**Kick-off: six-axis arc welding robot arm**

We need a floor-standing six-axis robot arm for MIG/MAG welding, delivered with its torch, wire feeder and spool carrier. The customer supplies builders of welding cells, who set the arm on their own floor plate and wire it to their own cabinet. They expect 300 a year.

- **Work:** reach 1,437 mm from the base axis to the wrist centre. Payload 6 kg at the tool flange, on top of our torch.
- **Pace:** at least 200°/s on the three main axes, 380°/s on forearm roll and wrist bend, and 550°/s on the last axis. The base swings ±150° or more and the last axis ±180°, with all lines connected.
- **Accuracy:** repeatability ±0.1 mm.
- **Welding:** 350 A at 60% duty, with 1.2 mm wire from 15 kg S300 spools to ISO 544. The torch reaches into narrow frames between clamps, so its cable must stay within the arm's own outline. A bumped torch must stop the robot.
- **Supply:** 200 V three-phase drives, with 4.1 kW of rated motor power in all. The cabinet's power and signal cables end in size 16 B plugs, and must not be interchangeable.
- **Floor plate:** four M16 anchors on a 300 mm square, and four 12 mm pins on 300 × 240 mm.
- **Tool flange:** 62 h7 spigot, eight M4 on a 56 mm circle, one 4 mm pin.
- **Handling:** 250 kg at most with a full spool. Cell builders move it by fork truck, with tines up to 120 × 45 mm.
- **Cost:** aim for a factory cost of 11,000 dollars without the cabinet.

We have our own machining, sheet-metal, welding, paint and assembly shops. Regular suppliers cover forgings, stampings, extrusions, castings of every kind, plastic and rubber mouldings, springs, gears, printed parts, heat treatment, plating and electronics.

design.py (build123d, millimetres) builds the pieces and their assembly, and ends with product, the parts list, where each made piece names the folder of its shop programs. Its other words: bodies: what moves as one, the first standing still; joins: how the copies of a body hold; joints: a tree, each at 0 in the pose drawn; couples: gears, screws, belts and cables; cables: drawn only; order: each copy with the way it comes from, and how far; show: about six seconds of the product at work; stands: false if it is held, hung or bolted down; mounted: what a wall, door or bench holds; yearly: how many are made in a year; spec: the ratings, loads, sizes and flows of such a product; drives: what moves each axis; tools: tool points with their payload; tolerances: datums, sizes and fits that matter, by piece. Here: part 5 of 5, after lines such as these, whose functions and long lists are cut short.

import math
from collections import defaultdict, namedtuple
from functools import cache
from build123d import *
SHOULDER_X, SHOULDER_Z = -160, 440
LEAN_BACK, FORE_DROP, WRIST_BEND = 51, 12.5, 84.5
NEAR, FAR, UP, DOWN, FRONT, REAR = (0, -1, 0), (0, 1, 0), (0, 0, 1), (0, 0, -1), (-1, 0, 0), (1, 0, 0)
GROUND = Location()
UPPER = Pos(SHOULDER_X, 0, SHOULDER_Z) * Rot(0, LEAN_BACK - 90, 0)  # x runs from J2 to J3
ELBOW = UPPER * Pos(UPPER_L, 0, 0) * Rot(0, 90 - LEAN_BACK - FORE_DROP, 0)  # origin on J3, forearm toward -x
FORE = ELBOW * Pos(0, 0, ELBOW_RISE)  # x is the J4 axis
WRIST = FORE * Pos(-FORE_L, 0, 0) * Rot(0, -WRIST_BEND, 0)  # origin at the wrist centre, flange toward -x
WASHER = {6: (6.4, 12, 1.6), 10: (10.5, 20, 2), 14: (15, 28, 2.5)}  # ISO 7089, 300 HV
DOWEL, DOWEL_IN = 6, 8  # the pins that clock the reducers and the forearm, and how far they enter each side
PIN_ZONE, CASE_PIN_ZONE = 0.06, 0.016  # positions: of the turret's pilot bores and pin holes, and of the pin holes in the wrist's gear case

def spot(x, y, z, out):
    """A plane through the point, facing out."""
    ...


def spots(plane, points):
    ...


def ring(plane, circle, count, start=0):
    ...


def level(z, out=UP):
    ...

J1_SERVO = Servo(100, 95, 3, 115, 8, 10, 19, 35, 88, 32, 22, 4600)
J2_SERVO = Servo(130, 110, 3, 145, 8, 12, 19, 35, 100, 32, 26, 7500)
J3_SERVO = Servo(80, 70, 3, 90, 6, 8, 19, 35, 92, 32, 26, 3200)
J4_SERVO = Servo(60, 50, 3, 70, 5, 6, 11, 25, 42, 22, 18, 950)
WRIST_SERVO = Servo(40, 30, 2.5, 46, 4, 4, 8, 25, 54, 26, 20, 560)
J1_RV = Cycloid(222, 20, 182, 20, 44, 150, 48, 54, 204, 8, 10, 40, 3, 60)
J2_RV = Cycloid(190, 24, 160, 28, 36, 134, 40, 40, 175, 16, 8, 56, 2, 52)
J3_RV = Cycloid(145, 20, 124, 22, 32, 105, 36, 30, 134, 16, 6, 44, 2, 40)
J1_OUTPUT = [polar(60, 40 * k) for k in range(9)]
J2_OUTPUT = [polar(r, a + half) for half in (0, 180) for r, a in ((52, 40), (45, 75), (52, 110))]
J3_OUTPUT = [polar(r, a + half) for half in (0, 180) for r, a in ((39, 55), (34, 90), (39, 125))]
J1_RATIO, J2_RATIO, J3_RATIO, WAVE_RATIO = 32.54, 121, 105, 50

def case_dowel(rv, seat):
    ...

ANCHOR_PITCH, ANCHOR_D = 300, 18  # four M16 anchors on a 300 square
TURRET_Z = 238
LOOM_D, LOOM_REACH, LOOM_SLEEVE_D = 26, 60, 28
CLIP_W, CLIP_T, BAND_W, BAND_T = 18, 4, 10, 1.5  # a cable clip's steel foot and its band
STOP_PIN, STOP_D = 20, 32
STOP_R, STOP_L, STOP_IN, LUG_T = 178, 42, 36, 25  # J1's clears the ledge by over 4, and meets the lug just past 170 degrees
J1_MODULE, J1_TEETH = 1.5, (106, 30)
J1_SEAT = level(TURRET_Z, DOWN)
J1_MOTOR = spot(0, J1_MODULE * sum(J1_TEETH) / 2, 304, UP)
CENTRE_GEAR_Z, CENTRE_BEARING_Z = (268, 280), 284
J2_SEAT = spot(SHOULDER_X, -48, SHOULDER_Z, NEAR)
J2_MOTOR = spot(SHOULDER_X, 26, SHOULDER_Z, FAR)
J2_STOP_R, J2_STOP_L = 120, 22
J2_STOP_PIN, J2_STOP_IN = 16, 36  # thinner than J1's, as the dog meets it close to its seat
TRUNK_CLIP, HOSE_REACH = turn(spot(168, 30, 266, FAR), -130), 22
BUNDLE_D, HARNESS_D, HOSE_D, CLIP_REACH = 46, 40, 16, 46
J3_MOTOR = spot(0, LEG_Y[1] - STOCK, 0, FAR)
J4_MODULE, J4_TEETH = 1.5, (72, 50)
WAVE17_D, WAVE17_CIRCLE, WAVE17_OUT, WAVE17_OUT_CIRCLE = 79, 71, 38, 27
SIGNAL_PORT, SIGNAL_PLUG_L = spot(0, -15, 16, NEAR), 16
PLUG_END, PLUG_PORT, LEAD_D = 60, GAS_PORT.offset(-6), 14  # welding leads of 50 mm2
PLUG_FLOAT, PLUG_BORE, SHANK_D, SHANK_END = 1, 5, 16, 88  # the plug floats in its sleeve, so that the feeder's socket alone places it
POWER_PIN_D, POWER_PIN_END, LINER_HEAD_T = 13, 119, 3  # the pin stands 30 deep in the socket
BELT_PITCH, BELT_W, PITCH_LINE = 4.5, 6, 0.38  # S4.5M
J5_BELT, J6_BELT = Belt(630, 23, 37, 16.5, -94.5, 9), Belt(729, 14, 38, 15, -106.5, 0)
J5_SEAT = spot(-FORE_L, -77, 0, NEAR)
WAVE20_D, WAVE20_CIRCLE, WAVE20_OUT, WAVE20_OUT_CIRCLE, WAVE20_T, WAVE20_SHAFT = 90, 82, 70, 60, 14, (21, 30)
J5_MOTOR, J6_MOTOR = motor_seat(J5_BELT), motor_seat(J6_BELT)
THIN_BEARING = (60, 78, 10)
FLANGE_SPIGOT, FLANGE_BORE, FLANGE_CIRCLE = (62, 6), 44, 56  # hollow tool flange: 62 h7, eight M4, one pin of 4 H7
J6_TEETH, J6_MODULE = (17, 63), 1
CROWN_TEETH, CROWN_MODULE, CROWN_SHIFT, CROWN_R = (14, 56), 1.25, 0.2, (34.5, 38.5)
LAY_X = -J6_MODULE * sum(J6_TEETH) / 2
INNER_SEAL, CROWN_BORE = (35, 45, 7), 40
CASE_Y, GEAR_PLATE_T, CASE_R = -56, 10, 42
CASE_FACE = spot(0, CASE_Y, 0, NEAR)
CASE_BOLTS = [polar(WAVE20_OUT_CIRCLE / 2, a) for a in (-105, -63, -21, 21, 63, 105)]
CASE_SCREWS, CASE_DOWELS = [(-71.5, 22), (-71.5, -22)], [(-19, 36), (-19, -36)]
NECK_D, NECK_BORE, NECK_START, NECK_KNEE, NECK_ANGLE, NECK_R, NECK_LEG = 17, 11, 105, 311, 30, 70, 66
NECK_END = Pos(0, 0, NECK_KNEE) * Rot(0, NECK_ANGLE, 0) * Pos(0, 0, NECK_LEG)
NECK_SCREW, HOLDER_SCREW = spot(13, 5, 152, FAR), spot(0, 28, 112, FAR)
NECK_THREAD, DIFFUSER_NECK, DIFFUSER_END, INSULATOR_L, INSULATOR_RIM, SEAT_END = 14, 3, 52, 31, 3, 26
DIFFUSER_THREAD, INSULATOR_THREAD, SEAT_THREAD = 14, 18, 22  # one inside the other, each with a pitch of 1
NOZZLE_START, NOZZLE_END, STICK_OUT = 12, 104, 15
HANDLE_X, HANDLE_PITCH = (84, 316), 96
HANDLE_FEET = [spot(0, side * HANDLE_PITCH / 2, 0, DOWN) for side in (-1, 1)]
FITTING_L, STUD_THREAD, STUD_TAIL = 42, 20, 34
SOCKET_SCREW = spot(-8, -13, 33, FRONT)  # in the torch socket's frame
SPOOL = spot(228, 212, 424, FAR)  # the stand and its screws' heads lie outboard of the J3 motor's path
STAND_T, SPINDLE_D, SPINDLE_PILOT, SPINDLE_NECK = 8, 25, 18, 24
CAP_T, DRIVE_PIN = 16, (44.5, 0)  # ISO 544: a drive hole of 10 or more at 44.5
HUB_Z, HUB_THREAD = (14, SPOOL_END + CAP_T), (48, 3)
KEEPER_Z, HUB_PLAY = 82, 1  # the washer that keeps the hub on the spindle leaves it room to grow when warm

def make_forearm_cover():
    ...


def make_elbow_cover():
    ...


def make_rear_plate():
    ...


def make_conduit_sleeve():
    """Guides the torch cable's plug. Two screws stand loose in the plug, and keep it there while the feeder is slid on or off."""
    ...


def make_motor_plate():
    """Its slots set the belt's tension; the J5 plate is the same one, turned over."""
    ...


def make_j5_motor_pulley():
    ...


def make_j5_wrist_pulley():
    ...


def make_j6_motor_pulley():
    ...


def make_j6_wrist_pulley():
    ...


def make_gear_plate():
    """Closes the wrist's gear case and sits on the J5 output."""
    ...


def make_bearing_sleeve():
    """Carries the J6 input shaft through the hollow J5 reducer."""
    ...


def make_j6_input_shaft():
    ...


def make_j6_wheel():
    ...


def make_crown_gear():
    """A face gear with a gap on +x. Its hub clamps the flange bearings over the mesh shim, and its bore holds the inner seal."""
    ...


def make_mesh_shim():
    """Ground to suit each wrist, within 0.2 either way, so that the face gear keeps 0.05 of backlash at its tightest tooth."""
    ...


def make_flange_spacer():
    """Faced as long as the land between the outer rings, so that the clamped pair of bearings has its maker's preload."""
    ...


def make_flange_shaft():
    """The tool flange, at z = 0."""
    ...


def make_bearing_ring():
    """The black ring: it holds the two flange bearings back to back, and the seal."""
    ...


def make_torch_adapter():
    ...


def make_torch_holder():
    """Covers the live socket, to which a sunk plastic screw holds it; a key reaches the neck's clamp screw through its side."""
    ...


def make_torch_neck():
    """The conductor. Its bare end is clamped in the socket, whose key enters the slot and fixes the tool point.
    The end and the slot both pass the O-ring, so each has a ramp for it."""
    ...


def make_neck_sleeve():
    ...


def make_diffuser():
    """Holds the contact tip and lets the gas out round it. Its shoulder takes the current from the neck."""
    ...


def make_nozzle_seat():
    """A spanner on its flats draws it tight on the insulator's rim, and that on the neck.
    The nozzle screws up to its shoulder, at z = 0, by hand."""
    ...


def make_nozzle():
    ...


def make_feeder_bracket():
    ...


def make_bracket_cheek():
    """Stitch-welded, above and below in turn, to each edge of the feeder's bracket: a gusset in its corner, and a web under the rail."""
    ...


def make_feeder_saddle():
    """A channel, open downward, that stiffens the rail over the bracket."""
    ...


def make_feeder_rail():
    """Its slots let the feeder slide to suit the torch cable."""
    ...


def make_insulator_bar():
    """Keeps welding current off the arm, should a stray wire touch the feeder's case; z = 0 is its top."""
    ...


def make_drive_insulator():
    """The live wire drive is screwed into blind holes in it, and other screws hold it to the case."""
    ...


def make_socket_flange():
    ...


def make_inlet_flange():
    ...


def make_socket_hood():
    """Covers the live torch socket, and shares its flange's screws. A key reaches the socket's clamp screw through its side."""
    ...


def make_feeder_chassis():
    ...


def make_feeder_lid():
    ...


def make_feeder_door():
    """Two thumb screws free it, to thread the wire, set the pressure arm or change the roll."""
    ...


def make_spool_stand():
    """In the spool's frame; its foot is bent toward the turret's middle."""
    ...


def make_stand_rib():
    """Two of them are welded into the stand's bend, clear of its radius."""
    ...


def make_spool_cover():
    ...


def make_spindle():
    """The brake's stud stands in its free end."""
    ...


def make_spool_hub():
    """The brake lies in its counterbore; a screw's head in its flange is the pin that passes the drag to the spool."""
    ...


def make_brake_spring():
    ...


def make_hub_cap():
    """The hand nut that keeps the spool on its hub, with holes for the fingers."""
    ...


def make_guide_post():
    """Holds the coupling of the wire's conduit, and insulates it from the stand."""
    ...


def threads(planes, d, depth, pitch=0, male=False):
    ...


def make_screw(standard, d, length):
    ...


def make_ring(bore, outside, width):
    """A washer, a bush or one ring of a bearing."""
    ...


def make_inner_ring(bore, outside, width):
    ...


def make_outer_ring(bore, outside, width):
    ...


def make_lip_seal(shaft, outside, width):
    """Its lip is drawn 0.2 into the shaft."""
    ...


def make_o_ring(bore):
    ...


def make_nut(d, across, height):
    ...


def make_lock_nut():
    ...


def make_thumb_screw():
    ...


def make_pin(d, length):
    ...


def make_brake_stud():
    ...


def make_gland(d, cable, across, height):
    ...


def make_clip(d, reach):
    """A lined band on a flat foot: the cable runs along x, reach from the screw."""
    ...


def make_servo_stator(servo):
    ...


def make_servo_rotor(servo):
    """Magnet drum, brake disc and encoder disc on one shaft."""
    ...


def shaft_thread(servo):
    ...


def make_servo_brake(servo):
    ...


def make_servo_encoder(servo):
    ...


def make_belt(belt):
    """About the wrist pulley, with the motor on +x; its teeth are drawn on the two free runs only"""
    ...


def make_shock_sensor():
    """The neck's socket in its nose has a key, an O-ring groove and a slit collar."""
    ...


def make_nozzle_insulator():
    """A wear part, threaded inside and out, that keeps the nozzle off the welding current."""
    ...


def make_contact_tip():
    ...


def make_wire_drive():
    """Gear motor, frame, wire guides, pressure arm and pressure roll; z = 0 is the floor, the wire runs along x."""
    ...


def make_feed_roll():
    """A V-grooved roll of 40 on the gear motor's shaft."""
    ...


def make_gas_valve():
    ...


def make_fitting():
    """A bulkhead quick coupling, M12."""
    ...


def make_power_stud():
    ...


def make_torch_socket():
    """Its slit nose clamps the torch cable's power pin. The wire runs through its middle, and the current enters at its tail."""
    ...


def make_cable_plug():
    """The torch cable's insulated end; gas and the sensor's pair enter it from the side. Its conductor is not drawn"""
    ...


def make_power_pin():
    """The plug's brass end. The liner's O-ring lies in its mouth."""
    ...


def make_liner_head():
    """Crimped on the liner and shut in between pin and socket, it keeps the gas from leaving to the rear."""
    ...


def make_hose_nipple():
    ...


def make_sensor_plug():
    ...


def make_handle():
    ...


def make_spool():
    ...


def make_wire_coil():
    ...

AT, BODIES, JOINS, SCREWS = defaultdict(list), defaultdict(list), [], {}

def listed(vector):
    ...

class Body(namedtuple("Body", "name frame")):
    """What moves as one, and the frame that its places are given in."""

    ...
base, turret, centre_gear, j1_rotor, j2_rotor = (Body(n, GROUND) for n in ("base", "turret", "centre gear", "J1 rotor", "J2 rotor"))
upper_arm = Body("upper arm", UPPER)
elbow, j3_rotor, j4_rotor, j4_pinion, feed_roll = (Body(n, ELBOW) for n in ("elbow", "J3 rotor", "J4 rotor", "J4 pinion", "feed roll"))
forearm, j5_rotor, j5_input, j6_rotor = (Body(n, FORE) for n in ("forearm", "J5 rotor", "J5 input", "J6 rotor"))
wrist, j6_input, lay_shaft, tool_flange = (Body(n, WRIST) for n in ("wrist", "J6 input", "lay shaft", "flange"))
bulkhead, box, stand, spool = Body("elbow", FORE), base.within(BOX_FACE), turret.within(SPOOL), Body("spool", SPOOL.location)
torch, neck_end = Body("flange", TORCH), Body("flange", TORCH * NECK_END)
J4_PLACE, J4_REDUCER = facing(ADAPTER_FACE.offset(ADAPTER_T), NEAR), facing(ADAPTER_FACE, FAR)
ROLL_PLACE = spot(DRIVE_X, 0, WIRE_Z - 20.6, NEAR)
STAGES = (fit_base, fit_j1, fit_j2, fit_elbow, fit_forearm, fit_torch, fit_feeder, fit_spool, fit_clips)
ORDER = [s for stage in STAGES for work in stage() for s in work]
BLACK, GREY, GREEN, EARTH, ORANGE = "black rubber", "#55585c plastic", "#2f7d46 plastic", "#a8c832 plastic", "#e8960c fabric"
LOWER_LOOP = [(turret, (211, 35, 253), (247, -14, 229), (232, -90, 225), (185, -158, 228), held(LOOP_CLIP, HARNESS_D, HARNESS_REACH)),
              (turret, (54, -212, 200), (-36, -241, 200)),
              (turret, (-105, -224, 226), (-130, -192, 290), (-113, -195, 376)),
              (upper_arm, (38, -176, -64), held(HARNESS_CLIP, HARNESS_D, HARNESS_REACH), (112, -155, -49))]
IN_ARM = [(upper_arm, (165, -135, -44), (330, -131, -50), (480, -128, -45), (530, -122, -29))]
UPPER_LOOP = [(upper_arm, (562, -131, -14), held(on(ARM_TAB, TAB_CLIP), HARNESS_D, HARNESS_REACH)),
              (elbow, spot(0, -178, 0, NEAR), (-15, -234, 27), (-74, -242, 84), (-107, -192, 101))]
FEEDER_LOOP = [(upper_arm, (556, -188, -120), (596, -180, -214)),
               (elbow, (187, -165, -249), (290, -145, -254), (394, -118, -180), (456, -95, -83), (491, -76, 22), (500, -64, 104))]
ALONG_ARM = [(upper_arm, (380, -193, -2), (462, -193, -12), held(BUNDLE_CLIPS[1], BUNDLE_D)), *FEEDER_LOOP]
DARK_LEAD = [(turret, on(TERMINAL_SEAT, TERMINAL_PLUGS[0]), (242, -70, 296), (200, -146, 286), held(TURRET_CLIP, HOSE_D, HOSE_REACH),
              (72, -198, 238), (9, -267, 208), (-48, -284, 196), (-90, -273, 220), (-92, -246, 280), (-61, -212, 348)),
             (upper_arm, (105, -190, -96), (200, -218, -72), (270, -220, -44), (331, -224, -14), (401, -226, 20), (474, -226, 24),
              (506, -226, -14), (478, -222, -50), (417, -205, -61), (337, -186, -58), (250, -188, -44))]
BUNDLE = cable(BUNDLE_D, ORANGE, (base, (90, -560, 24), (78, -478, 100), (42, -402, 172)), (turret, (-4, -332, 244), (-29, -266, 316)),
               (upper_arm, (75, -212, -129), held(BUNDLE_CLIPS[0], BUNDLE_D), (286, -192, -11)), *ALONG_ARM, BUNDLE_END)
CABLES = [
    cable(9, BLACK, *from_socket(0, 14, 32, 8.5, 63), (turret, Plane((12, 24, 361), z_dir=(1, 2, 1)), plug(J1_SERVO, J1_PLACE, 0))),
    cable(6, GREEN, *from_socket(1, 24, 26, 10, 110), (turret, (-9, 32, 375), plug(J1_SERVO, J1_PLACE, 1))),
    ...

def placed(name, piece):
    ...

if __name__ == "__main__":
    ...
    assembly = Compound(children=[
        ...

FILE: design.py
        AT["Bearing 6901 inner"][0] * make_inner_ring(12, 24, 6),  # Bearing 6901 inner-1
        AT["J6 wheel"][0] * make_j6_wheel(),  # J6 wheel-1
        *placed("Dowel 4x12", make_pin(4, 12)),  # Dowel 4x12
        AT["Gear plate"][0] * make_gear_plate(),  # Gear plate-1
        AT["Bearing sleeve"][0] * make_bearing_sleeve(),  # Bearing sleeve-1
        *placed("Bearing 688 outer", make_outer_ring(8, 16, 5)),  # Bearing 688 outer
        *placed("Bearing 688 inner", make_inner_ring(8, 16, 5)),  # Bearing 688 inner
        AT["J6 input shaft"][0] * make_j6_input_shaft(),  # J6 input shaft-1
        AT["Bearing ring"][0] * make_bearing_ring(),  # Bearing ring-1
        *placed("Bearing 71812 outer", make_outer_ring(*THIN_BEARING)),  # Bearing 71812 outer
        *placed("Bearing 71812 inner", make_inner_ring(*THIN_BEARING)),  # Bearing 71812 inner
        AT["Seal 65x78x6"][0] * make_lip_seal(65, 78, 6),  # Seal 65x78x6-1
        AT["Flange shaft"][0] * make_flange_shaft(),  # Flange shaft-1
        AT["Flange spacer"][0] * make_flange_spacer(),  # Flange spacer-1
        AT["Mesh shim"][0] * make_mesh_shim(),  # Mesh shim-1
        AT["Crown gear"][0] * make_crown_gear(),  # Crown gear-1
        AT["Seal 35x45x7"][0] * make_lip_seal(*INNER_SEAL),  # Seal 35x45x7-1
        AT["J5 wrist pulley"][0] * make_j5_wrist_pulley(),  # J5 wrist pulley-1
        *placed("Wrist stator", make_servo_stator(WRIST_SERVO)),  # Wrist stator
        *placed("Wrist brake", make_servo_brake(WRIST_SERVO)),  # Wrist brake
        *placed("Wrist encoder", make_servo_encoder(WRIST_SERVO)),  # Wrist encoder
        *placed("Wrist rotor", make_servo_rotor(WRIST_SERVO)),  # Wrist rotor
        *placed("Motor plate", make_motor_plate()),  # Motor plate
        AT["J5 belt"][0] * make_belt(J5_BELT),  # J5 belt-1
        AT["J5 motor pulley"][0] * make_j5_motor_pulley(),  # J5 motor pulley-1
        AT["J6 wrist pulley"][0] * make_j6_wrist_pulley(),  # J6 wrist pulley-1
        AT["J6 belt"][0] * make_belt(J6_BELT),  # J6 belt-1
        AT["J6 motor pulley"][0] * make_j6_motor_pulley(),  # J6 motor pulley-1
        AT["Forearm cover"][0] * make_forearm_cover(),  # Forearm cover-1
        AT["Rear plate"][0] * make_rear_plate(),  # Rear plate-1
        AT["Conduit sleeve"][0] * make_conduit_sleeve(),  # Conduit sleeve-1
        AT["Cable plug"][0] * make_cable_plug(),  # Cable plug-1
        AT["Power pin"][0] * make_power_pin(),  # Power pin-1
        AT["O-ring 5x2"][0] * make_o_ring(PLUG_BORE),  # O-ring 5x2-1
        AT["Liner head"][0] * make_liner_head(),  # Liner head-1
        AT["Hose nipple"][0] * make_hose_nipple(),  # Hose nipple-1
        AT["Sensor plug"][0] * make_sensor_plug(),  # Sensor plug-1
        AT["Elbow cover"][0] * make_elbow_cover(),  # Elbow cover-1
        AT["Torch adapter"][0] * make_torch_adapter(),  # Torch adapter-1
        AT["Shock sensor"][0] * make_shock_sensor(),  # Shock sensor-1
        AT["O-ring 17x2"][0] * make_o_ring(NECK_D),  # O-ring 17x2-1
        AT["Torch holder"][0] * make_torch_holder(),  # Torch holder-1
        AT["Plastic screw"][0] * make_screw("ISO4762", 5, 16),  # Plastic screw-1
        AT["Torch neck"][0] * make_torch_neck(),  # Torch neck-1
        AT["Neck sleeve"][0] * make_neck_sleeve(),  # Neck sleeve-1
        AT["Diffuser"][0] * make_diffuser(),  # Diffuser-1
        AT["Nozzle insulator"][0] * make_nozzle_insulator(),  # Nozzle insulator-1
        AT["Nozzle seat"][0] * make_nozzle_seat(),  # Nozzle seat-1
        AT["Contact tip"][0] * make_contact_tip(),  # Contact tip-1
        AT["Nozzle"][0] * make_nozzle(),  # Nozzle-1
        AT["Feeder bracket"][0] * make_feeder_bracket(),  # Feeder bracket-1
        *placed("Bracket cheek", make_bracket_cheek()),  # Bracket cheek
        AT["Feeder saddle"][0] * make_feeder_saddle(),  # Feeder saddle-1
        AT["Feeder rail"][0] * make_feeder_rail(),  # Feeder rail-1
        *placed("Insulator bar", make_insulator_bar()),  # Insulator bar
        *placed("Washer M6", make_ring(*WASHER[6])),  # Washer M6
        AT["Feeder chassis"][0] * make_feeder_chassis(),  # Feeder chassis-1
        *placed("Socket flange", make_socket_flange()),  # Socket flange
        AT["Inlet flange"][0] * make_inlet_flange(),  # Inlet flange-1
        *placed("Fitting", make_fitting()),  # Fitting
        *placed("Gland M12", make_gland(12, 6, 15, 22)),  # Gland M12
        *placed("Thin nut M12", make_nut(12, 18, 6)),  # Thin nut M12

        AT["Power stud"][0] * make_power_stud(),  # Power stud-1
        AT["Torch socket"][0] * make_torch_socket(),  # Torch socket-1
        AT["Socket hood"][0] * make_socket_hood(),  # Socket hood-1
        AT["Socket screw"][0] * make_screw("ISO4762", 5, 16),  # Socket screw-1
        *placed("Thin nut M20", make_nut(20, 30, 10)),  # Thin nut M20
        AT["Drive insulator"][0] * make_drive_insulator(),  # Drive insulator-1
        AT["Wire drive"][0] * make_wire_drive(),  # Wire drive-1
        AT["Feed roll"][0] * make_feed_roll(),  # Feed roll-1
        AT["Gas valve"][0] * make_gas_valve(),  # Gas valve-1
        AT["Feeder lid"][0] * make_feeder_lid(),  # Feeder lid-1
        *placed("Handle", make_handle()),  # Handle
        AT["Feeder door"][0] * make_feeder_door(),  # Feeder door-1
        *placed("Thumb screw", make_thumb_screw()),  # Thumb screw
        AT["Spool stand"][0] * make_spool_stand(),  # Spool stand-1
        *placed("Stand rib", make_stand_rib()),  # Stand rib
        AT["Spool cover"][0] * make_spool_cover(),  # Spool cover-1
        AT["Spindle"][0] * make_spindle(),  # Spindle-1
        AT["Clamp washer"][0] * make_ring(10.5, 28, 4),  # Clamp washer-1
        AT["Guide post"][0] * make_guide_post(),  # Guide post-1
        AT["Washer 8.4x24"][0] * make_ring(8.4, 24, 2),  # Washer 8.4x24-1
        AT["Thin nut M8"][0] * make_nut(8, 13, 4),  # Thin nut M8-1
        AT["Spool hub"][0] * make_spool_hub(),  # Spool hub-1
        AT["Washer 10.5x30"][0] * make_ring(10.5, 30, 2.5),  # Washer 10.5x30-1
        AT["Thin nut M10"][0] * make_nut(10, 16, 5),  # Thin nut M10-1
        AT["Brake washer"][0] * make_ring(11, 34, 3),  # Brake washer-1
        AT["Brake stud"][0] * make_brake_stud(),  # Brake stud-1
        AT["Brake spring"][0] * make_brake_spring(),  # Brake spring-1
        AT["Lock nut M10"][0] * make_lock_nut(),  # Lock nut M10-1
        AT["Spool"][0] * make_spool(),  # Spool-1
        AT["Wire coil"][0] * make_wire_coil(),  # Wire coil-1
        AT["Hub cap"][0] * make_hub_cap(),  # Hub cap-1
        *placed("Bundle clip", make_clip(BUNDLE_D, CLIP_REACH)),  # Bundle clip
        *placed("Hose clip", make_clip(HOSE_D, HOSE_REACH)),  # Hose clip
        *placed("Set screw M4x4", make_screw("ISO4026", 4, 4)),  # Set screw M4x4
        *placed("Set screw M4x6", make_screw("ISO4026", 4, 6)),  # Set screw M4x6
        *placed("Set screw M6x8", make_screw("ISO4026", 6, 8)),  # Set screw M6x8
        *placed("Cap screw M3x6", make_screw("ISO4762", 3, 6)),  # Cap screw M3x6
        *placed("Cap screw M3x20", make_screw("ISO4762", 3, 20)),  # Cap screw M3x20
        *placed("Cap screw M4x8", make_screw("ISO4762", 4, 8)),  # Cap screw M4x8
        *placed("Cap screw M4x10", make_screw("ISO4762", 4, 10)),  # Cap screw M4x10
        *placed("Cap screw M4x12", make_screw("ISO4762", 4, 12)),  # Cap screw M4x12
        *placed("Cap screw M4x16", make_screw("ISO4762", 4, 16)),  # Cap screw M4x16
        *placed("Cap screw M4x20", make_screw("ISO4762", 4, 20)),  # Cap screw M4x20
        *placed("Cap screw M4x30", make_screw("ISO4762", 4, 30)),  # Cap screw M4x30
        *placed("Cap screw M4x40", make_screw("ISO4762", 4, 40)),  # Cap screw M4x40
        *placed("Cap screw M5x8", make_screw("ISO4762", 5, 8)),  # Cap screw M5x8
        *placed("Cap screw M5x10", make_screw("ISO4762", 5, 10)),  # Cap screw M5x10
        *placed("Cap screw M5x12", make_screw("ISO4762", 5, 12)),  # Cap screw M5x12
        *placed("Cap screw M5x16", make_screw("ISO4762", 5, 16)),  # Cap screw M5x16
        *placed("Cap screw M5x25", make_screw("ISO4762", 5, 25)),  # Cap screw M5x25
        *placed("Cap screw M5x50", make_screw("ISO4762", 5, 50)),  # Cap screw M5x50
        *placed("Cap screw M6x8", make_screw("ISO4762", 6, 8)),  # Cap screw M6x8
        *placed("Cap screw M6x12", make_screw("ISO4762", 6, 12)),  # Cap screw M6x12
        *placed("Cap screw M6x16", make_screw("ISO4762", 6, 16)),  # Cap screw M6x16
        *placed("Cap screw M6x20", make_screw("ISO4762", 6, 20)),  # Cap screw M6x20
        *placed("Cap screw M6x25", make_screw("ISO4762", 6, 25)),  # Cap screw M6x25
        *placed("Cap screw M6x35 painted", make_screw("ISO4762", 6, 35)),  # Cap screw M6x35 painted
        *placed("Cap screw M6x90", make_screw("ISO4762", 6, 90)),  # Cap screw M6x90
        *placed("Cap screw M8x12", make_screw("ISO4762", 8, 12)),  # Cap screw M8x12
        *placed("Cap screw M8x20", make_screw("ISO4762", 8, 20)),  # Cap screw M8x20
        *placed("Cap screw M8x25", make_screw("ISO4762", 8, 25)),  # Cap screw M8x25
        *placed("Cap screw M8x40 painted", make_screw("ISO4762", 8, 40)),  # Cap screw M8x40 painted
        AT["Cap screw M10x20"][0] * make_screw("ISO4762", 10, 20),  # Cap screw M10x20-1
        *placed("Cap screw M10x30", make_screw("ISO4762", 10, 30)),  # Cap screw M10x30
        *placed("Cap screw M10x35", make_screw("ISO4762", 10, 35)),  # Cap screw M10x35
        *placed("Cap screw M10x40", make_screw("ISO4762", 10, 40)),  # Cap screw M10x40
        *placed("Cap screw M10x50 painted", make_screw("ISO4762", 10, 50)),  # Cap screw M10x50 painted
        *placed("Cap screw M14x50 painted", make_screw("ISO4762", 14, 50)),  # Cap screw M14x50 painted
        *placed("Button screw M3x6", make_screw("ISO7380", 3, 6)),  # Button screw M3x6
        *placed("Button screw M4x6", make_screw("ISO7380", 4, 6)),  # Button screw M4x6
        *placed("Button screw M4x8", make_screw("ISO7380", 4, 8)),  # Button screw M4x8
        *placed("Button screw M4x10", make_screw("ISO7380", 4, 10)),  # Button screw M4x10
        AT["Button screw M5x10"][0] * make_screw("ISO7380", 5, 10),  # Button screw M5x10-1
        *placed("Button screw M5x10 painted", make_screw("ISO7380", 5, 10)),  # Button screw M5x10 painted
        *placed("Button screw M6x12", make_screw("ISO7380", 6, 12)),  # Button screw M6x12
        *placed("Button screw M6x16", make_screw("ISO7380", 6, 16)),  # Button screw M6x16
    ])

WHITE, BLACK_PAINT, DARK_PAINT, GREY_PAINT = "#dfe4e4 paint", "#1c1d21 paint", "#3a3e46 paint", "#a4a8ac paint"
IRON, CAST_ALU, ALU, SHEET_STEEL, MILD, C45, GEAR_STEEL = ("cast iron", "aluminium A356", "aluminium 6061-T6", "steel DC01", "mild steel S235",
                                                           "steel C45", "case-hardening steel 16MnCr5")
STRONG, BRASS, POM = "structural steel S355", "brass C360", "acetal (POM)"
PHENOLIC = "phenolic laminate"  # on the parts that the welding current heats
MADE = {
    "Base": (IRON, BLACK_PAINT), "Fork pocket": (STRONG, BLACK_PAINT), "Fork foot": (STRONG, BLACK_PAINT), "Box frame": (SHEET_STEEL, DARK_PAINT),
    "Connector box": (SHEET_STEEL, DARK_PAINT), "Battery lid": (SHEET_STEEL, DARK_PAINT), "Battery board": ("FR4", "green plastic"),
    "Centre tube": (C45, "steel"), "Turret": (IRON, WHITE), "J1 pinion": (GEAR_STEEL, "steel"), "Loom tray": (SHEET_STEEL, "zinc steel"),
    "Tube bush": (POM, "black plastic"), "Stop pin": (C45, "blackened steel"), "Outrigger": (STRONG, WHITE), "Tab bracket": (SHEET_STEEL, GREY_PAINT),
    "Upper arm": (CAST_ALU, WHITE), "Arm cover": ("aluminium 5052-H32", WHITE),
    "Elbow housing": (CAST_ALU, WHITE), "Elbow cover": ("ABS", "#66686b plastic"), "Rear plate": (ALU, WHITE), "Conduit sleeve": (BRASS, "chrome"),
    "J4 shaft": (C45, "steel"), "J4 gear": (GEAR_STEEL, "steel"), "J4 pinion": (GEAR_STEEL, "steel"), "J4 retainer": (ALU, "aluminium"),
    "J4 scissor gear": (GEAR_STEEL, "steel"), "Scissor spring": ("spring steel", "steel"), "Scissor plate": (SHEET_STEEL, "blackened steel"),
    "Guide tube": (POM, "black plastic"), "Wrist grommet": (POM, "black plastic"), "Flange spacer": (C45, "steel"),
    "Mesh shim": (SHEET_STEEL, "steel"),
    "J4 adapter": (ALU, "aluminium"), "Forearm": (CAST_ALU, WHITE), "Forearm cover": (CAST_ALU, WHITE), "Motor plate": (MILD, "blackened steel"),
    "J5 motor pulley": (ALU, "aluminium"), "J5 wrist pulley": (ALU, "aluminium"), "J6 motor pulley": (ALU, "aluminium"),
    "J6 wrist pulley": (ALU, "aluminium"), "Wrist housing": (CAST_ALU, WHITE), "Gear plate": (ALU, WHITE), "Bearing sleeve": (C45, "steel"),
    "J6 input shaft": (GEAR_STEEL, "steel"), "J6 wheel": (GEAR_STEEL, "steel"), "J6 pinion": (GEAR_STEEL, "steel"),
    "Crown gear": (GEAR_STEEL, "steel"), "Flange shaft": (C45, "steel"), "Bearing ring": (ALU, BLACK_PAINT), "Guide bush": (ALU, "aluminium"),
    "Torch adapter": (ALU, BLACK_PAINT), "Torch holder": (PHENOLIC, "black plastic"), "Torch neck": ("copper", "copper"), "Diffuser": (BRASS, "brass"),
    "Nozzle seat": (BRASS, "brass"), "Nozzle": ("copper", "nickel"), "Bracket cheek": (STRONG, DARK_PAINT),
    "Feeder bracket": (STRONG, DARK_PAINT), "Feeder rail": (SHEET_STEEL, GREY_PAINT), "Insulator bar": (POM, "black plastic"),
    "Feeder chassis": (SHEET_STEEL, BLACK_PAINT), "Feeder lid": (SHEET_STEEL, GREY_PAINT), "Feeder door": (SHEET_STEEL, GREY_PAINT),
    "Feeder saddle": (SHEET_STEEL, GREY_PAINT), "Drive insulator": (POM, "black plastic"), "Socket flange": (PHENOLIC, "black plastic"),
    "Inlet flange": (POM, "black plastic"), "Socket hood": (PHENOLIC, "black plastic"), "Brake spring": ("spring steel", "steel"),
    "Spool stand": (STRONG, DARK_PAINT), "Spool cover": ("ABS", "#45484c plastic"), "Spindle": (C45, "blackened steel"),
    "Spool hub": (POM, "black plastic"), "Hub cap": (ALU, "aluminium"), "Guide post": (POM, "white plastic"), "Stand rib": (STRONG, DARK_PAINT),
}
PIECES = {name: {"folder": name.lower().replace(" ", "_"), "material": material, "finish": finish} for name, (material, finish) in MADE.items()}
PIECES["Diffuser"]["threads"] = threads([level(-2)], 12, NECK_THREAD - 2, 1, male=True)
PIECES["Diffuser"]["threads"] += threads([level(SEAT_END)], DIFFUSER_THREAD, SEAT_END - DIFFUSER_NECK - 2, 1, male=True)
PIECES["Torch neck"]["threads"] = threads([Plane(NECK_END)], 12, NECK_THREAD + 2, 1)
PIECES["Nozzle seat"]["threads"] = threads([level(-2)], SEAT_THREAD, 12, 1, male=True)
PIECES["Nozzle"]["threads"] = threads([level(NOZZLE_START, DOWN)], SEAT_THREAD, 17, 1)
PIECES["Spindle"]["threads"] = threads([level(KEEPER_Z + HUB_PLAY)], 10, 19) + threads([level(1 - STAND_T, DOWN)], 10, 22)
PIECES["Spool hub"]["threads"] = threads([level(HUB_Z[1])], HUB_THREAD[0], CAP_T, HUB_THREAD[1], male=True)
PIECES["Hub cap"]["threads"] = threads([level(CAP_T)], HUB_THREAD[0], CAP_T, HUB_THREAD[1])


def buy(name, sold_as, material=None, finish=None, **more):
    PIECES[name] = {key: value for key, value in dict(bought=sold_as, material=material, finish=finish, **more).items() if value}


for name, (standard, d, length) in SCREWS.items():
    buy(name, f"{standard} M{d}x{length}", finish=WHITE if name.endswith("painted") else None)

for name, motor, watts in (("J1", J1_SERVO, 1000), ("J2", J2_SERVO, 2000), ("J3", J3_SERVO, 750), ("J4", J4_SERVO, 150), ("Wrist", WRIST_SERVO, 100)):
    unit = f"AC servo motor 200 V {watts} W, 3000 rpm rated, {5000 if watts > 400 else 6000} at most, with 24 V brake and absolute encoder"
    if motor is not WRIST_SERVO:  # its shaft stands in a grease room
        unit += ", shaft with oil seal"
    buy(f"{name} stator", unit, "steel", BLACK_PAINT, grams=round(0.52 * motor.grams))
    buy(f"{name} rotor", unit, "steel", grams=round(0.25 * motor.grams),
        threads=motor.shaft > 8 and threads([level(motor.shaft_l)], *shaft_thread(motor)))
    buy(f"{name} brake", unit, "steel", BLACK_PAINT, grams=round(0.18 * motor.grams))
    buy(f"{name} encoder", unit, "PBT-GF30", "#2b2d31 plastic", grams=round(0.05 * motor.grams))

for name, rv, output, size, gear, unit, grams in (
        ("J1", J1_RV, J1_OUTPUT, 10, "centre", "hollow cycloidal reducer RV-50C, ratio 32.54, with its centre gear", (5200, 9400, 1700)),
        ("J2", J2_RV, J2_OUTPUT, 14, "input", "cycloidal reducer RV-40E, ratio 121, with its input gear", (3900, 5400, 120)),
        ("J3", J3_RV, J3_OUTPUT, 10, "input", "cycloidal reducer RV-20E, ratio 105, with its input gear", (2000, 2700, 120))):
    buy(f"{name} reducer case", unit, "steel", WHITE, grams=grams[0])
    buy(f"{name} reducer carrier", unit, "steel", grams=grams[1], threads=threads(spots(level(rv.out_z), output), size, 24))
    buy(f"{name} {gear} gear", unit, "steel", grams=grams[2])

unit = "strain wave reducer unit, size 17, ratio 50"
buy("J4 reducer case", unit, "steel", grams=430, threads=threads(ring(level(0, DOWN), WAVE17_CIRCLE, 8, 22.5), 4, 10))
buy("J4 flexspline", unit, "steel", grams=160, threads=threads(ring(level(33), WAVE17_OUT_CIRCLE, 6), 5, 11))
buy("J4 wave generator", unit, "steel", grams=90)
unit = "hollow strain wave reducer unit with crossed-roller bearing, size 20, ratio 50"
buy("J5 reducer case", unit, "steel", grams=380)
buy("J5 flexspline", unit, "steel", grams=400, threads=threads(spots(level(-WAVE20_T, DOWN), CASE_BOLTS), 4, 11))
buy("J5 wave generator", unit, "steel", grams=220)

for size, unit in ((688, "BEARING 688"), (6901, "BEARING 6901"), (6812, "thin ball bearing 6812, 60 x 78 x 10"),
                   (71812, "angular-contact ball bearing 71812, 60 x 78 x 10, matched back to back with light preload"),
                   ("RB8016", "crossed-roller bearing RB8016, 80 x 120 x 16")):
    for part in ("outer", "inner"):
        buy(f"Bearing {size} {part}", unit, "steel")

for name in AT:
    kind, _, size = name.partition(" ")
    if kind == "Seal":
        buy(name, f"lip seal {size} FKM", "rubber FKM", BLACK)
    elif kind == "O-ring":
        buy(name, f"ORING {size}", "rubber NBR", BLACK)

for name, belt in (("J5", J5_BELT), ("J6", J6_BELT)):
    buy(f"{name} belt", f"toothed belt S4.5M, {belt.length} long, {BELT_W} wide", "rubber CR", BLACK)
for name, d in (("Bundle", BUNDLE_D), ("Harness", HARNESS_D), ("Loom", LOOM_D), ("Hose", HOSE_D)):
    buy(f"{name} clip", f"lined steel cable clamp for {d}, on a foot of {CLIP_W} x {CLIP_T}", "steel", WHITE)

buy("Standoff", "STANDOFF M3x8")
buy("Clinch nut M4", "CLINCH M4")
buy("Earth stud", "STUD M6x12")
buy("Nut M6", "ISO4032 M6")
buy("Dowel 4x12", "ISO2338 4x12")
buy("Thin nut M8", "ISO4035 M8")
buy("Thin nut M10", "ISO4035 M10")
buy("Thin nut M12", "ISO4035 M12x1.5")
buy("Thin nut M20", "ISO4035 M20x1.5")
buy("Lock nut M10", "ISO7040 M10")
buy("Brake stud", "ROD M10x70")
buy("Diamond pin 6x16", "straight diamond locating pin 6 x 16, hardened, shank n6, head g6", "steel")
buy("Tray screw, thread lock", "ISO7380 M5x10")
buy("Socket screw", "ISO4762 M5x16", finish="brass")
buy("J2 stop pin", "ISO2338 16x60", finish=WHITE)
buy("Washer M6", "ISO7089 M6")
buy("Washer M10", "ISO7089 M10")
buy("Washer M14", "ISO7089 M14", finish=WHITE)
buy("Thumb screw", "knurled thumb screw DIN 464 M4x8", "steel", threads=threads([Plane.XY], 4, 8, male=True))
buy("Grease nipple", "grease nipple DIN 71412 A M10x1", "steel", "blackened steel", threads=threads([Plane.XY], 10, 6, 1, male=True))
buy("Washer 10.5x30", "large washer DIN 9021 M10", "steel")
buy("Brake washer", "extra large washer DIN 440 R M10", "steel")
buy("Clamp washer", "thick washer DIN 6340 M10", "steel")
buy("Washer 4.3x12", "large washer DIN 9021 M4", "steel")
buy("Washer 8.4x24", "large washer DIN 9021 M8", "steel")
buy("Lock washer", "serrated lock washer DIN 6798 M6", "steel")
buy("Earth lug", "ring terminal M6 for 2.5 mm2", "copper", "tin")
buy("Gland M12", "GLAND M12")
buy("Gland M16", "GLAND M16")
buy("Grease plug", "sealing plug DIN 908 M10x1", "steel", "blackened steel", threads=threads([Plane.XY], 10, 8, 1, male=True))
buy("Stop bush", f"polyurethane buffer {STOP_D} x {STOP_L} for a pin of {STOP_PIN}", "TPU", "black plastic")
buy("J2 stop bush", f"polyurethane buffer {STOP_D} x {J2_STOP_L} for a pin of {J2_STOP_PIN}", "TPU", "white plastic")
unit = "heavy-duty connector, size 16 B bulkhead housing"
buy("Socket", f"{unit} with modular pin insert, 400 V: 6 poles of 40 A, 20 of 16 A, 8 of 10 A and earth", "aluminium", GREY_PAINT, grams=280)
buy("Signal socket", f"{unit} with female insert, 250 V: 72 poles of 10 A and earth", "aluminium", GREY_PAINT, grams=260)
buy("Terminal box", "sealed terminal box 72 x 78 x 35 with two plugs, 24 V", "aluminium", DARK_PAINT, grams=240)
buy("Splitter", "harness distribution block with keyed plugs, 250 V 15 A", "PA6", "black plastic", grams=60)
buy("Shock sensor", "coaxial torch shock sensor with insulated, keyed neck clamp for 350 A and 24 V break contact", "aluminium", BLACK_PAINT,
    grams=1000, threads=threads([NECK_SCREW.offset(-5.75)], 6, 12) + threads([HOLDER_SCREW.offset(-8)], 5, 9))
buy("Neck sleeve", f"glass-braided silicone sleeving {NECK_D} x 1, 4 kV, 250 C", "silicone", "#1c1d21 plastic")
buy("Sensor plug", "keyed circular plug M8, 2 poles, 24 V", "PA6", "black plastic", threads=threads([level(-5.5)], 8, 5, 1, male=True))
buy("Plastic screw", "insulating socket cap screw M5x16 in glass-filled polyamide", "PA6-GF30", "black plastic",
    threads=threads([Plane.XY], 5, 16, male=True))
buy("Nozzle insulator", "threaded insulator for torches of 350 A, mica laminate, 500 C", "mica", "#d8d2c0 plastic", grams=7,
    threads=threads([level(INSULATOR_L)], DIFFUSER_THREAD, INSULATOR_L - DIFFUSER_NECK - 2, 1)
    + threads([level(SEAT_END)], INSULATOR_THREAD, SEAT_END - INSULATOR_RIM, 1, male=True))
buy("Contact tip", "contact tip M6 for wire of 1.2", "copper", "copper", threads=threads([Plane.XY], 6, 8, male=True))
unit = "wire drive with worm gear motor 24 V 80 W and encoder"
buy("Wire drive", unit, "aluminium", grams=2100)
buy("Feed roll", unit, "steel", grams=140)
buy("Gas valve", "solenoid valve 24 V 6 W", "brass", "brass", grams=160)
buy("Fitting", "bulkhead quick coupling M12x1.5", "brass", "brass", threads=threads([Plane.XY], 12, 11, 1.5, male=True))
stud_thread = threads([Plane.XY], STUD_THREAD, 15, 1.5, male=True)
buy("Power stud", "insulated welding cable panel plug 350 A, M20x1.5", "brass", "nickel", threads=stud_thread)
buy("Torch socket", f"torch panel socket with slit clamp for a pin of {POWER_PIN_D}, 350 A, M20x1.5", "brass", "brass",
    threads=stud_thread + threads([SOCKET_SCREW.offset(-8.75)], 5, 7.25))
unit = f"insulated plug of the coaxial torch cable, 350 A, with a power pin of {POWER_PIN_D} and an M8 socket for its two control cores"
buy("Cable plug", unit, "PA6-GF30", "black plastic", grams=70, threads=threads([PLUG_PORT], 6, 7.5) + threads([SIGNAL_PORT.offset(-5)], 8, 6.5, 1))
buy("Power pin", unit, "brass", "brass")
buy("Liner head", "coated steel liner for wire of 1.2, with its brass head", "brass", "brass")
buy("Hose nipple", "push-in fitting M6 for a hose of 6", "PBT-GF30", "black plastic", threads=threads([level(-6)], 6, 5.5, male=True))
buy("Handle", f"bow handle {HANDLE_PITCH}, M5", "steel", "chrome", threads=threads(HANDLE_FEET, 5, 10))
buy("Spool", "wire spool D300", "PS", "#202226 plastic", grams=750)
buy("Wire coil", "welding wire G3Si1 1.2, 15 kg", "steel", "copper", grams=15000)


def hinge(name, parent, child, frame, axis, span=None, **more):
    axes = Body("", frame)
    return {"name": name, "type": "hinge", "on": parent.name, "moves": child.name, "at": axes.point(0, 0, 0), "axis": axes.way(axis),
            **({"range": span} if span else {}), **more}


def spindle(parent, child, place, **more):
    """A shaft that turns all round about the normal of a place on its parent."""
    return hinge(child.name, parent, child, parent.frame * place.location, UP, **more)


def couple(follows, drive, ratio, driven, driver, **more):
    return {"follows": follows, "drive": drive, "ratio": ratio, "between": [driven, driver], **more}


def drive(joint, motor, copy, rated, peak, speed, **more):
    return {"joint": joint, "by": [f"{motor} stator-{copy}", f"{motor} rotor-{copy}"],
            "rated": rated, "peak": peak, "speed": speed, "brake": True, **more}


def pose(seconds, *angles, **more):
    return {"move": {**{f"J{k}": angle for k, angle in enumerate(angles, 1)}, **more}, "seconds": seconds}


def weld(turns, *angles):
    return {**pose(0.6, *angles, **{"feed roll": 360 * turns, "spool": 56 * turns}), "steady": True}


def positions(mouths, d, zone):
    return [{"at": listed(mouth.offset(-DOWEL_IN / 2).origin), "d": d, "position": zone} for mouth in mouths]


def pilot_and_pin(rv, seat):
    return positions([seat], rv.pilot, PIN_ZONE) + positions(case_dowel(rv, seat), DOWEL, PIN_ZONE)


def gear_case_pins(out):
    """From the joint face, which looks this way, and the first pin hole."""
    mouths = [spot(x, CASE_Y, z, out) for x, z in CASE_DOWELS]
    holes = positions(mouths, 4, CASE_PIN_ZONE)
    return {"datums": [[WAVE20_OUT_CIRCLE / 2, CASE_Y, 0], holes[0]["at"]], "features": holes}


# Holes that must go together are finished in one set-up
TOLERANCES = {
    "Turret": {"datums": [[J1_RV.circle / 2, 0, TURRET_Z], [J1_RV.pilot / 2, 0, TURRET_Z + J1_RV.pilot_l / 2],
                          [SHOULDER_X, J2_SEAT.origin.Y, SHOULDER_Z + J2_RV.flange_d / 2 - 1]],
               "features": pilot_and_pin(J1_RV, J1_SEAT) + pilot_and_pin(J2_RV, J2_SEAT)},
    "Wrist housing": gear_case_pins(NEAR),
    "Gear plate": gear_case_pins(FAR),
}
J3_BEND = LEAN_BACK + FORE_DROP  # how far the forearm is folded down from square

product = {
    "name": "Six-axis arc welding robot",
    "yearly": 300,
    "pieces": PIECES,
    "bodies": dict(BODIES),
    "joins": JOINS,
    # The ranges are the controller's; J1 and J2 have padded stops just beyond them. J5's keeps the torch cable's bow within the elbow's width
    "joints": [
        hinge("J1", base, turret, GROUND, UP, [-170, 170]),
        hinge("J2", turret, upper_arm, UPPER, FAR, [-155 - LEAN_BACK, 90 - LEAN_BACK]),
        hinge("J3", upper_arm, elbow, ELBOW, FAR, [J3_BEND - 85, J3_BEND + 180]),
        hinge("J4", elbow, forearm, FORE, FRONT, [-190, 190]),
        hinge("J5", forearm, wrist, WRIST, FAR, [WRIST_BEND - 90, WRIST_BEND + 90]),
        hinge("J6", wrist, tool_flange, WRIST, FRONT, [-200, 200]),
        spindle(turret, centre_gear, level(CENTRE_BEARING_Z)),
        spindle(turret, j1_rotor, J1_MOTOR),
        spindle(turret, j2_rotor, J2_MOTOR),
        spindle(elbow, j3_rotor, J3_MOTOR),
        spindle(elbow, j4_pinion, J4_REDUCER),
        spindle(elbow, j4_rotor, J4_PLACE),
        spindle(forearm, j5_input, J5_SEAT),
        spindle(forearm, j5_rotor, J5_MOTOR),
        spindle(wrist, lay_shaft, spot(LAY_X, CASE_Y, 0, NEAR)),
        spindle(wrist, j6_input, CASE_FACE),
        spindle(forearm, j6_rotor, J6_MOTOR),
        spindle(elbow, feed_roll, ROLL_PLACE, holds_by=["Feed roll-1", "Wire drive-1"]),
        spindle(turret, spool, SPOOL, holds_by=["Brake washer-1", "Spool hub-1"]),
    ],
    "couples": [
        couple("centre gear", "J1", -J1_RATIO, "J1 centre gear-1", "J1 reducer carrier-1", unit=True),
        couple("J1 rotor", "centre gear", -J1_TEETH[0] / J1_TEETH[1], "J1 pinion-1", "J1 centre gear-1"),
        couple("J2 rotor", "J2", J2_RATIO, "J2 input gear-1", "J2 reducer carrier-1", unit=True),
        couple("J3 rotor", "J3", -J3_RATIO, "J3 input gear-1", "J3 reducer carrier-1", unit=True),
        couple("J4 pinion", "J4", -J4_TEETH[0] / J4_TEETH[1], "J4 pinion-1", "J4 gear-1"),
        couple("J4 rotor", "J4 pinion", -WAVE_RATIO, "J4 wave generator-1", "J4 flexspline-1", unit=True),
        couple("J5 input", "J5", WAVE_RATIO, "J5 wave generator-1", "J5 flexspline-1", unit=True),
        {"follows": "J5 rotor", "drive": "J5 input", "between": ["J5 motor pulley-1", "J5 wrist pulley-1"], "belt": "J5 belt-1"},
        couple("lay shaft", "J6", -CROWN_TEETH[1] / CROWN_TEETH[0], "J6 pinion-1", "Crown gear-1"),
        couple("J6 input", "lay shaft", -J6_TEETH[1] / J6_TEETH[0], "J6 input shaft-1", "J6 wheel-1"),
        # The J6 input runs through the J5 axis, so this motor also turns with J5, by the belt's ratio; only its drive says so
        {"follows": "J6 rotor", "drive": "J6 input", "between": ["J6 motor pulley-1", "J6 wrist pulley-1"], "belt": "J6 belt-1"},
    ],

    # Rated N m of the motor x ratio x efficiency: J1 3.18 x 115 x 0.8, J2 6.37 x 121 x 0.8, J3 2.39 x 105 x 0.8, J4 0.48 x 72 x 0.68,
    # J5 0.32 x 80 x 0.68, J6 0.32 x 40 x 0.8. J2 is held to the 570 that its reducer bears at 5 rpm. The drivers limit the peaks
    # to what the reducers of J2, J3 and J4, and the crown gear of J6, bear.
    # Motor rpm at full speed: J1 4310, J2 4540, J3 3940, J4 5100, J5 5700, J6 4220.
    "drives": [
        drive("J1", "J1", 1, 290, 870, 225),
        drive("J2", "J2", 1, 570, 1000, 225),
        drive("J3", "J3", 1, 200, 412, 225),
        drive("J4", "J4", 1, 23, 46, 425),
        drive("J5", "Wrist", 1, 17.4, 52, 425),
        drive("J6", "Wrist", 2, 10, 20, 629, **{"with": "J5"}),
        {"joint": "feed roll", "by": ["Wire drive-1", "Feed roll-1"], "rated": 3, "peak": 6, "speed": 1050, "brake": False},
    ],
    # The rated load, at the flange's face and on top of the torch
    "tools": [{"on": "Flange shaft-1", "at": torch.point(0, 0, 0), "payload_kg": 6}],
    # Supply, all from the cabinet, whose stop button drops the drives' contactor and the brake rail:
    #   200 V three-phase from six servo drivers (peak A: J1 18, J2 24, J3 13, J4 4, J5 and J6 3), and earth, by the upper socket,
    #   J1 and J2 on its 40 A poles;
    #   24 V, 3 A for the six brakes, one relay output each, in the motors' black cables;
    #   5 V, 1 A and a serial line from each driver to its encoder, by the lower socket and the green cables;
    #   3.6 V from the battery board to the encoders while the cabinet is off;
    #   24 V, 0.1 A safety input for the shock sensor: lower socket, terminal box, the thin grey pair by way of the feeder
    #   to the sensor plug, and the torch cable's two control cores.
    # J1 and J2 have their own cables; J3 to J6 share the trunk in the grey sleeves as far as the splitter.
    # The six that pass J1 are PUR robot cables, rated for torsion of 360 degrees a metre each way, and are clipped with J1 at zero.
    # From the welder, in the orange bundle: gas, 24 V 5 A for the wire drive, 24 V 0.3 A for the valve, and 350 A at up to 80 V
    # by power stud, torch socket, power pin, torch cable, shock sensor, neck and diffuser to the contact tip; the work has the return lead.
    "cables": CABLES,
    "tolerances": TOLERANCES,
    "order": ORDER,
    "show": [
        pose(1.3, -19, -65, 62, 4, 19, -21),
        pose(0.3, -18, -72, 65, 4, 24, -20),
        weld(1, -9, -68.5, 60, 2, 25.5, -10),
        weld(2, 0, -67, 58, 0, 26, 0),
        weld(3, 9, -68.5, 60, -2, 25.5, 10),
        weld(4, 18, -72, 65, -4, 24, 20),
        pose(0.3, 19, -65, 62, -4, 19, 21),
        pose(1.2, 70, -45, 55, 100, 50, 190),
        pose(1.4, 0, 0, 0, 0, 0, 0),
    ],
    "stands": False,
    "mounted": ["Base-1"],
    # 170 kg for the arm, and an estimate of 45 kg for feeder, wire, stand, torch and fork pockets
    "spec": {"grams": 215000, "volts": 200, "watts": 4100,
             "mates": [["Base-1", f"holes {ANCHOR_PITCH}"], ["Flange shaft-1", f"PCD {FLANGE_CIRCLE}"]],
             "flows": [{"of": "argon with CO2", "bar": 0.1, "in": torch.point(0, 0, 14), "out": neck_end.point(5.5, 0, NOZZLE_END - 3), "bore": 2}]},
}
